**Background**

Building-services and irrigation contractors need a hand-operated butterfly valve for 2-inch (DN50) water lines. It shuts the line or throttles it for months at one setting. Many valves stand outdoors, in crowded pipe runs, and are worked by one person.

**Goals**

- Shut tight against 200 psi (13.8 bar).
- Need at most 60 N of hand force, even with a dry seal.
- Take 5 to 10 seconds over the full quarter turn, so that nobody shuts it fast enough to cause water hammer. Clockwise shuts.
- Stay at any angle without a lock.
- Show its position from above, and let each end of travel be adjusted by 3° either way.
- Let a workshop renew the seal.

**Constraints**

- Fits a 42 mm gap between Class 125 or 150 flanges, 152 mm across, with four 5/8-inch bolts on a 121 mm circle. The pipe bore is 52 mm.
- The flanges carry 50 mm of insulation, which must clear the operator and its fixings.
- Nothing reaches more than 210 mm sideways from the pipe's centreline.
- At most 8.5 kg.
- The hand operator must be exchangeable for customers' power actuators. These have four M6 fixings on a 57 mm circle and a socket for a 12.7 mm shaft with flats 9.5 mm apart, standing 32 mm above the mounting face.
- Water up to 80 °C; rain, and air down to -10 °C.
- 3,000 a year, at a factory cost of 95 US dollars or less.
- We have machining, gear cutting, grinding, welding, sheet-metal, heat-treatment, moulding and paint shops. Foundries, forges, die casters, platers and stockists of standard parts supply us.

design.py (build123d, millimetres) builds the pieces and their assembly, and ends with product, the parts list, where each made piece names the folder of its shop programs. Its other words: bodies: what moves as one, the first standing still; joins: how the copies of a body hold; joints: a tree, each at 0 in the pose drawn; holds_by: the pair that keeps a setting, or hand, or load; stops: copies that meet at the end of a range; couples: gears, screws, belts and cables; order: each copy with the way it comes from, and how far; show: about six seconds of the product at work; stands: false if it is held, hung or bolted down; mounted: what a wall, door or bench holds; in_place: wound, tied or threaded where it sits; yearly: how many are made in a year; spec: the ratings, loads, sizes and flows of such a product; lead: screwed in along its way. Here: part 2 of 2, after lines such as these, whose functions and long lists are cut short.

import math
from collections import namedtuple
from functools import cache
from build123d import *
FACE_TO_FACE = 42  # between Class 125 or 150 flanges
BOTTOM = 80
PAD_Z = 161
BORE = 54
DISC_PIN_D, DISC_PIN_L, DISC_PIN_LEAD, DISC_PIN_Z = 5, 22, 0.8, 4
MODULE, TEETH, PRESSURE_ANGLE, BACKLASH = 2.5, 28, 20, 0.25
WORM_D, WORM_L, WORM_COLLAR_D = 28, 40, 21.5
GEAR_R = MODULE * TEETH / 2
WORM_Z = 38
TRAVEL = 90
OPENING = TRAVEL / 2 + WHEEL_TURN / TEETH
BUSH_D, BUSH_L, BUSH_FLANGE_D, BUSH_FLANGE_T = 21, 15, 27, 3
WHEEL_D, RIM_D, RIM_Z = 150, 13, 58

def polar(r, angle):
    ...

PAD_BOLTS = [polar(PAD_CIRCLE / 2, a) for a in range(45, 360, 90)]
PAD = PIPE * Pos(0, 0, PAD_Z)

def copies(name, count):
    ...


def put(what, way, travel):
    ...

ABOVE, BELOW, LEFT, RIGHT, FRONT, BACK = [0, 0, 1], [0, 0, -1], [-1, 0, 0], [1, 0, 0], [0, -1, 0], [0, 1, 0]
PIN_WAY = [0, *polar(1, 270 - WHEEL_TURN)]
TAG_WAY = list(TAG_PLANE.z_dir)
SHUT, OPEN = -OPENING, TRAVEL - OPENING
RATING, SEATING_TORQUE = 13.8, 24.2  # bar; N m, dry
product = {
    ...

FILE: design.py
    "order": [
        {"put": ["Body-1"]},
        put("Lower stem bushing-1", ABOVE, 220),
        put("Middle stem bushing-1", ABOVE, 125),
        put("Gland washer-1", ABOVE, 30),
        put("Stem O-ring-1", ABOVE, 30),
        put("Stem bushing-1", ABOVE, 25),
        {"group": "cartridge", "steps": [{"put": ["Seat backing-1"]}, {"put": ["Seat-1"], "in_place": "poured"}]},
        put("@cartridge", FRONT, 60),
        put("Seat screw-1", RIGHT, 20),
        put("Disc-1", FRONT, 60),
        put("Stem-1", ABOVE, 230),  # the one that was ground with this disc, their marks on the same side
        {"put": ["Disc pin-1"], "path": [[*polar(DISC_PIN_L, OPENING - 90), 0], [0, -40, 0]]},  # pressed through the common seat of hub and stem; it presses out to change the rubber seat
        {"group": "gearbox", "steps": [
            {"put": ["Housing-1"]},
            {"put": ["Shaft bush-1"], "path": [[BUSH_L, 0, 0], [0, 0, 40]]},
            {"put": ["Shaft bush-2"], "path": [[-BUSH_L, 0, 0], [0, 0, 40]]},
            put("Shaft seal-1", LEFT, 15),
            put(copies("Thrust washer", 2), ABOVE, 40),
            put("Worm-1", ABOVE, 40),
            put("Input shaft-1", LEFT, 90),
            put("Worm pin-1", PIN_WAY, 40),
            {"group": "segment", "steps": [{"put": ["Gear segment-1"]}, put("Lower hub O-ring-1", BELOW, 15), put("Upper hub O-ring-1", ABOVE, 15)]},
            {**put("@segment", ABOVE, 60), "lead": math.tau * GEAR_R * WORM_D / MODULE, "at": list(PAD.position)},
            put(copies("Stop screw", 2), BACK, 50),
            *[put([ring, lip], BACK, 20) for ring, lip in zip(copies("Thread seal ring", 2), copies("Thread seal lip", 2))],
            put(copies("Lock nut", 2), BACK, 20),
            put(copies("Cover dowel", 2), ABOVE, 15),
            put("Gasket-1", ABOVE, 20),  # the case is packed with lithium grease first, which is no piece
            put("Cover-1", ABOVE, 20),
            put(copies("Cover washer", 4), ABOVE, 10),
            put(copies("Cover bolt", 4), ABOVE, 30),
            put("Indicator pin-1", ABOVE, 15),
            put("Indicator-1", ABOVE, 10),
            put("Indicator washer-1", ABOVE, 10),
            put("Indicator screw-1", ABOVE, 15),
        ]},
        put("@gearbox", ABOVE, 45),
        *[{"put": [part], "path": [[0, 0, -30], [x, y, 0]]} for name in ("Mounting washer", "Mounting bolt") for part, (x, y) in zip(copies(name, 4), PAD_BOLTS)],
        put("Handwheel-1", LEFT, 40),
        put("Handwheel pin-1", PIN_WAY, 45),
        put("Tag-1", TAG_WAY, 10),
        put(copies("Tag rivet", 2), TAG_WAY, 10),
    ],
    "show": [
        {"move": {"handwheel": SHUT * TEETH}, "seconds": 1.7},
        {"move": {"handwheel": OPEN * TEETH}, "seconds": 3},
        {"move": {"handwheel": 0}, "seconds": 1.3},
    ],
    "stands": False,
    "mounted": ["Body-1"],
    "spec": {
        "size": [None, None, BOTTOM + PAD_Z + WORM_Z + WHEEL_D / 2],
        "grams": 7200,
        "mates": [["Body-1", "PCD 57"]],
        "work": [{"drive": "handwheel", "by": "hand", "out": "disc", "travel": TRAVEL, "newtons": 1000 * SEATING_TORQUE}],
        "loads": [
            {"joint": "disc", "newton_metres": SEATING_TORQUE},
            *[{"in": wall, "bar": RATING} for wall in ("Seat backing-1", "Body-1")],  # the water wets the seat, which passes its pressure to these
        ],
        "flows": [{"of": "water", "bar": RATING, "in": [BORE / 3, -FACE_TO_FACE / 2, BOTTOM], "out": [-BORE / 3, FACE_TO_FACE / 2, BOTTOM], "open": {"handwheel": OPEN * TEETH}, "shut": {"handwheel": SHUT * TEETH}}],
    },
}
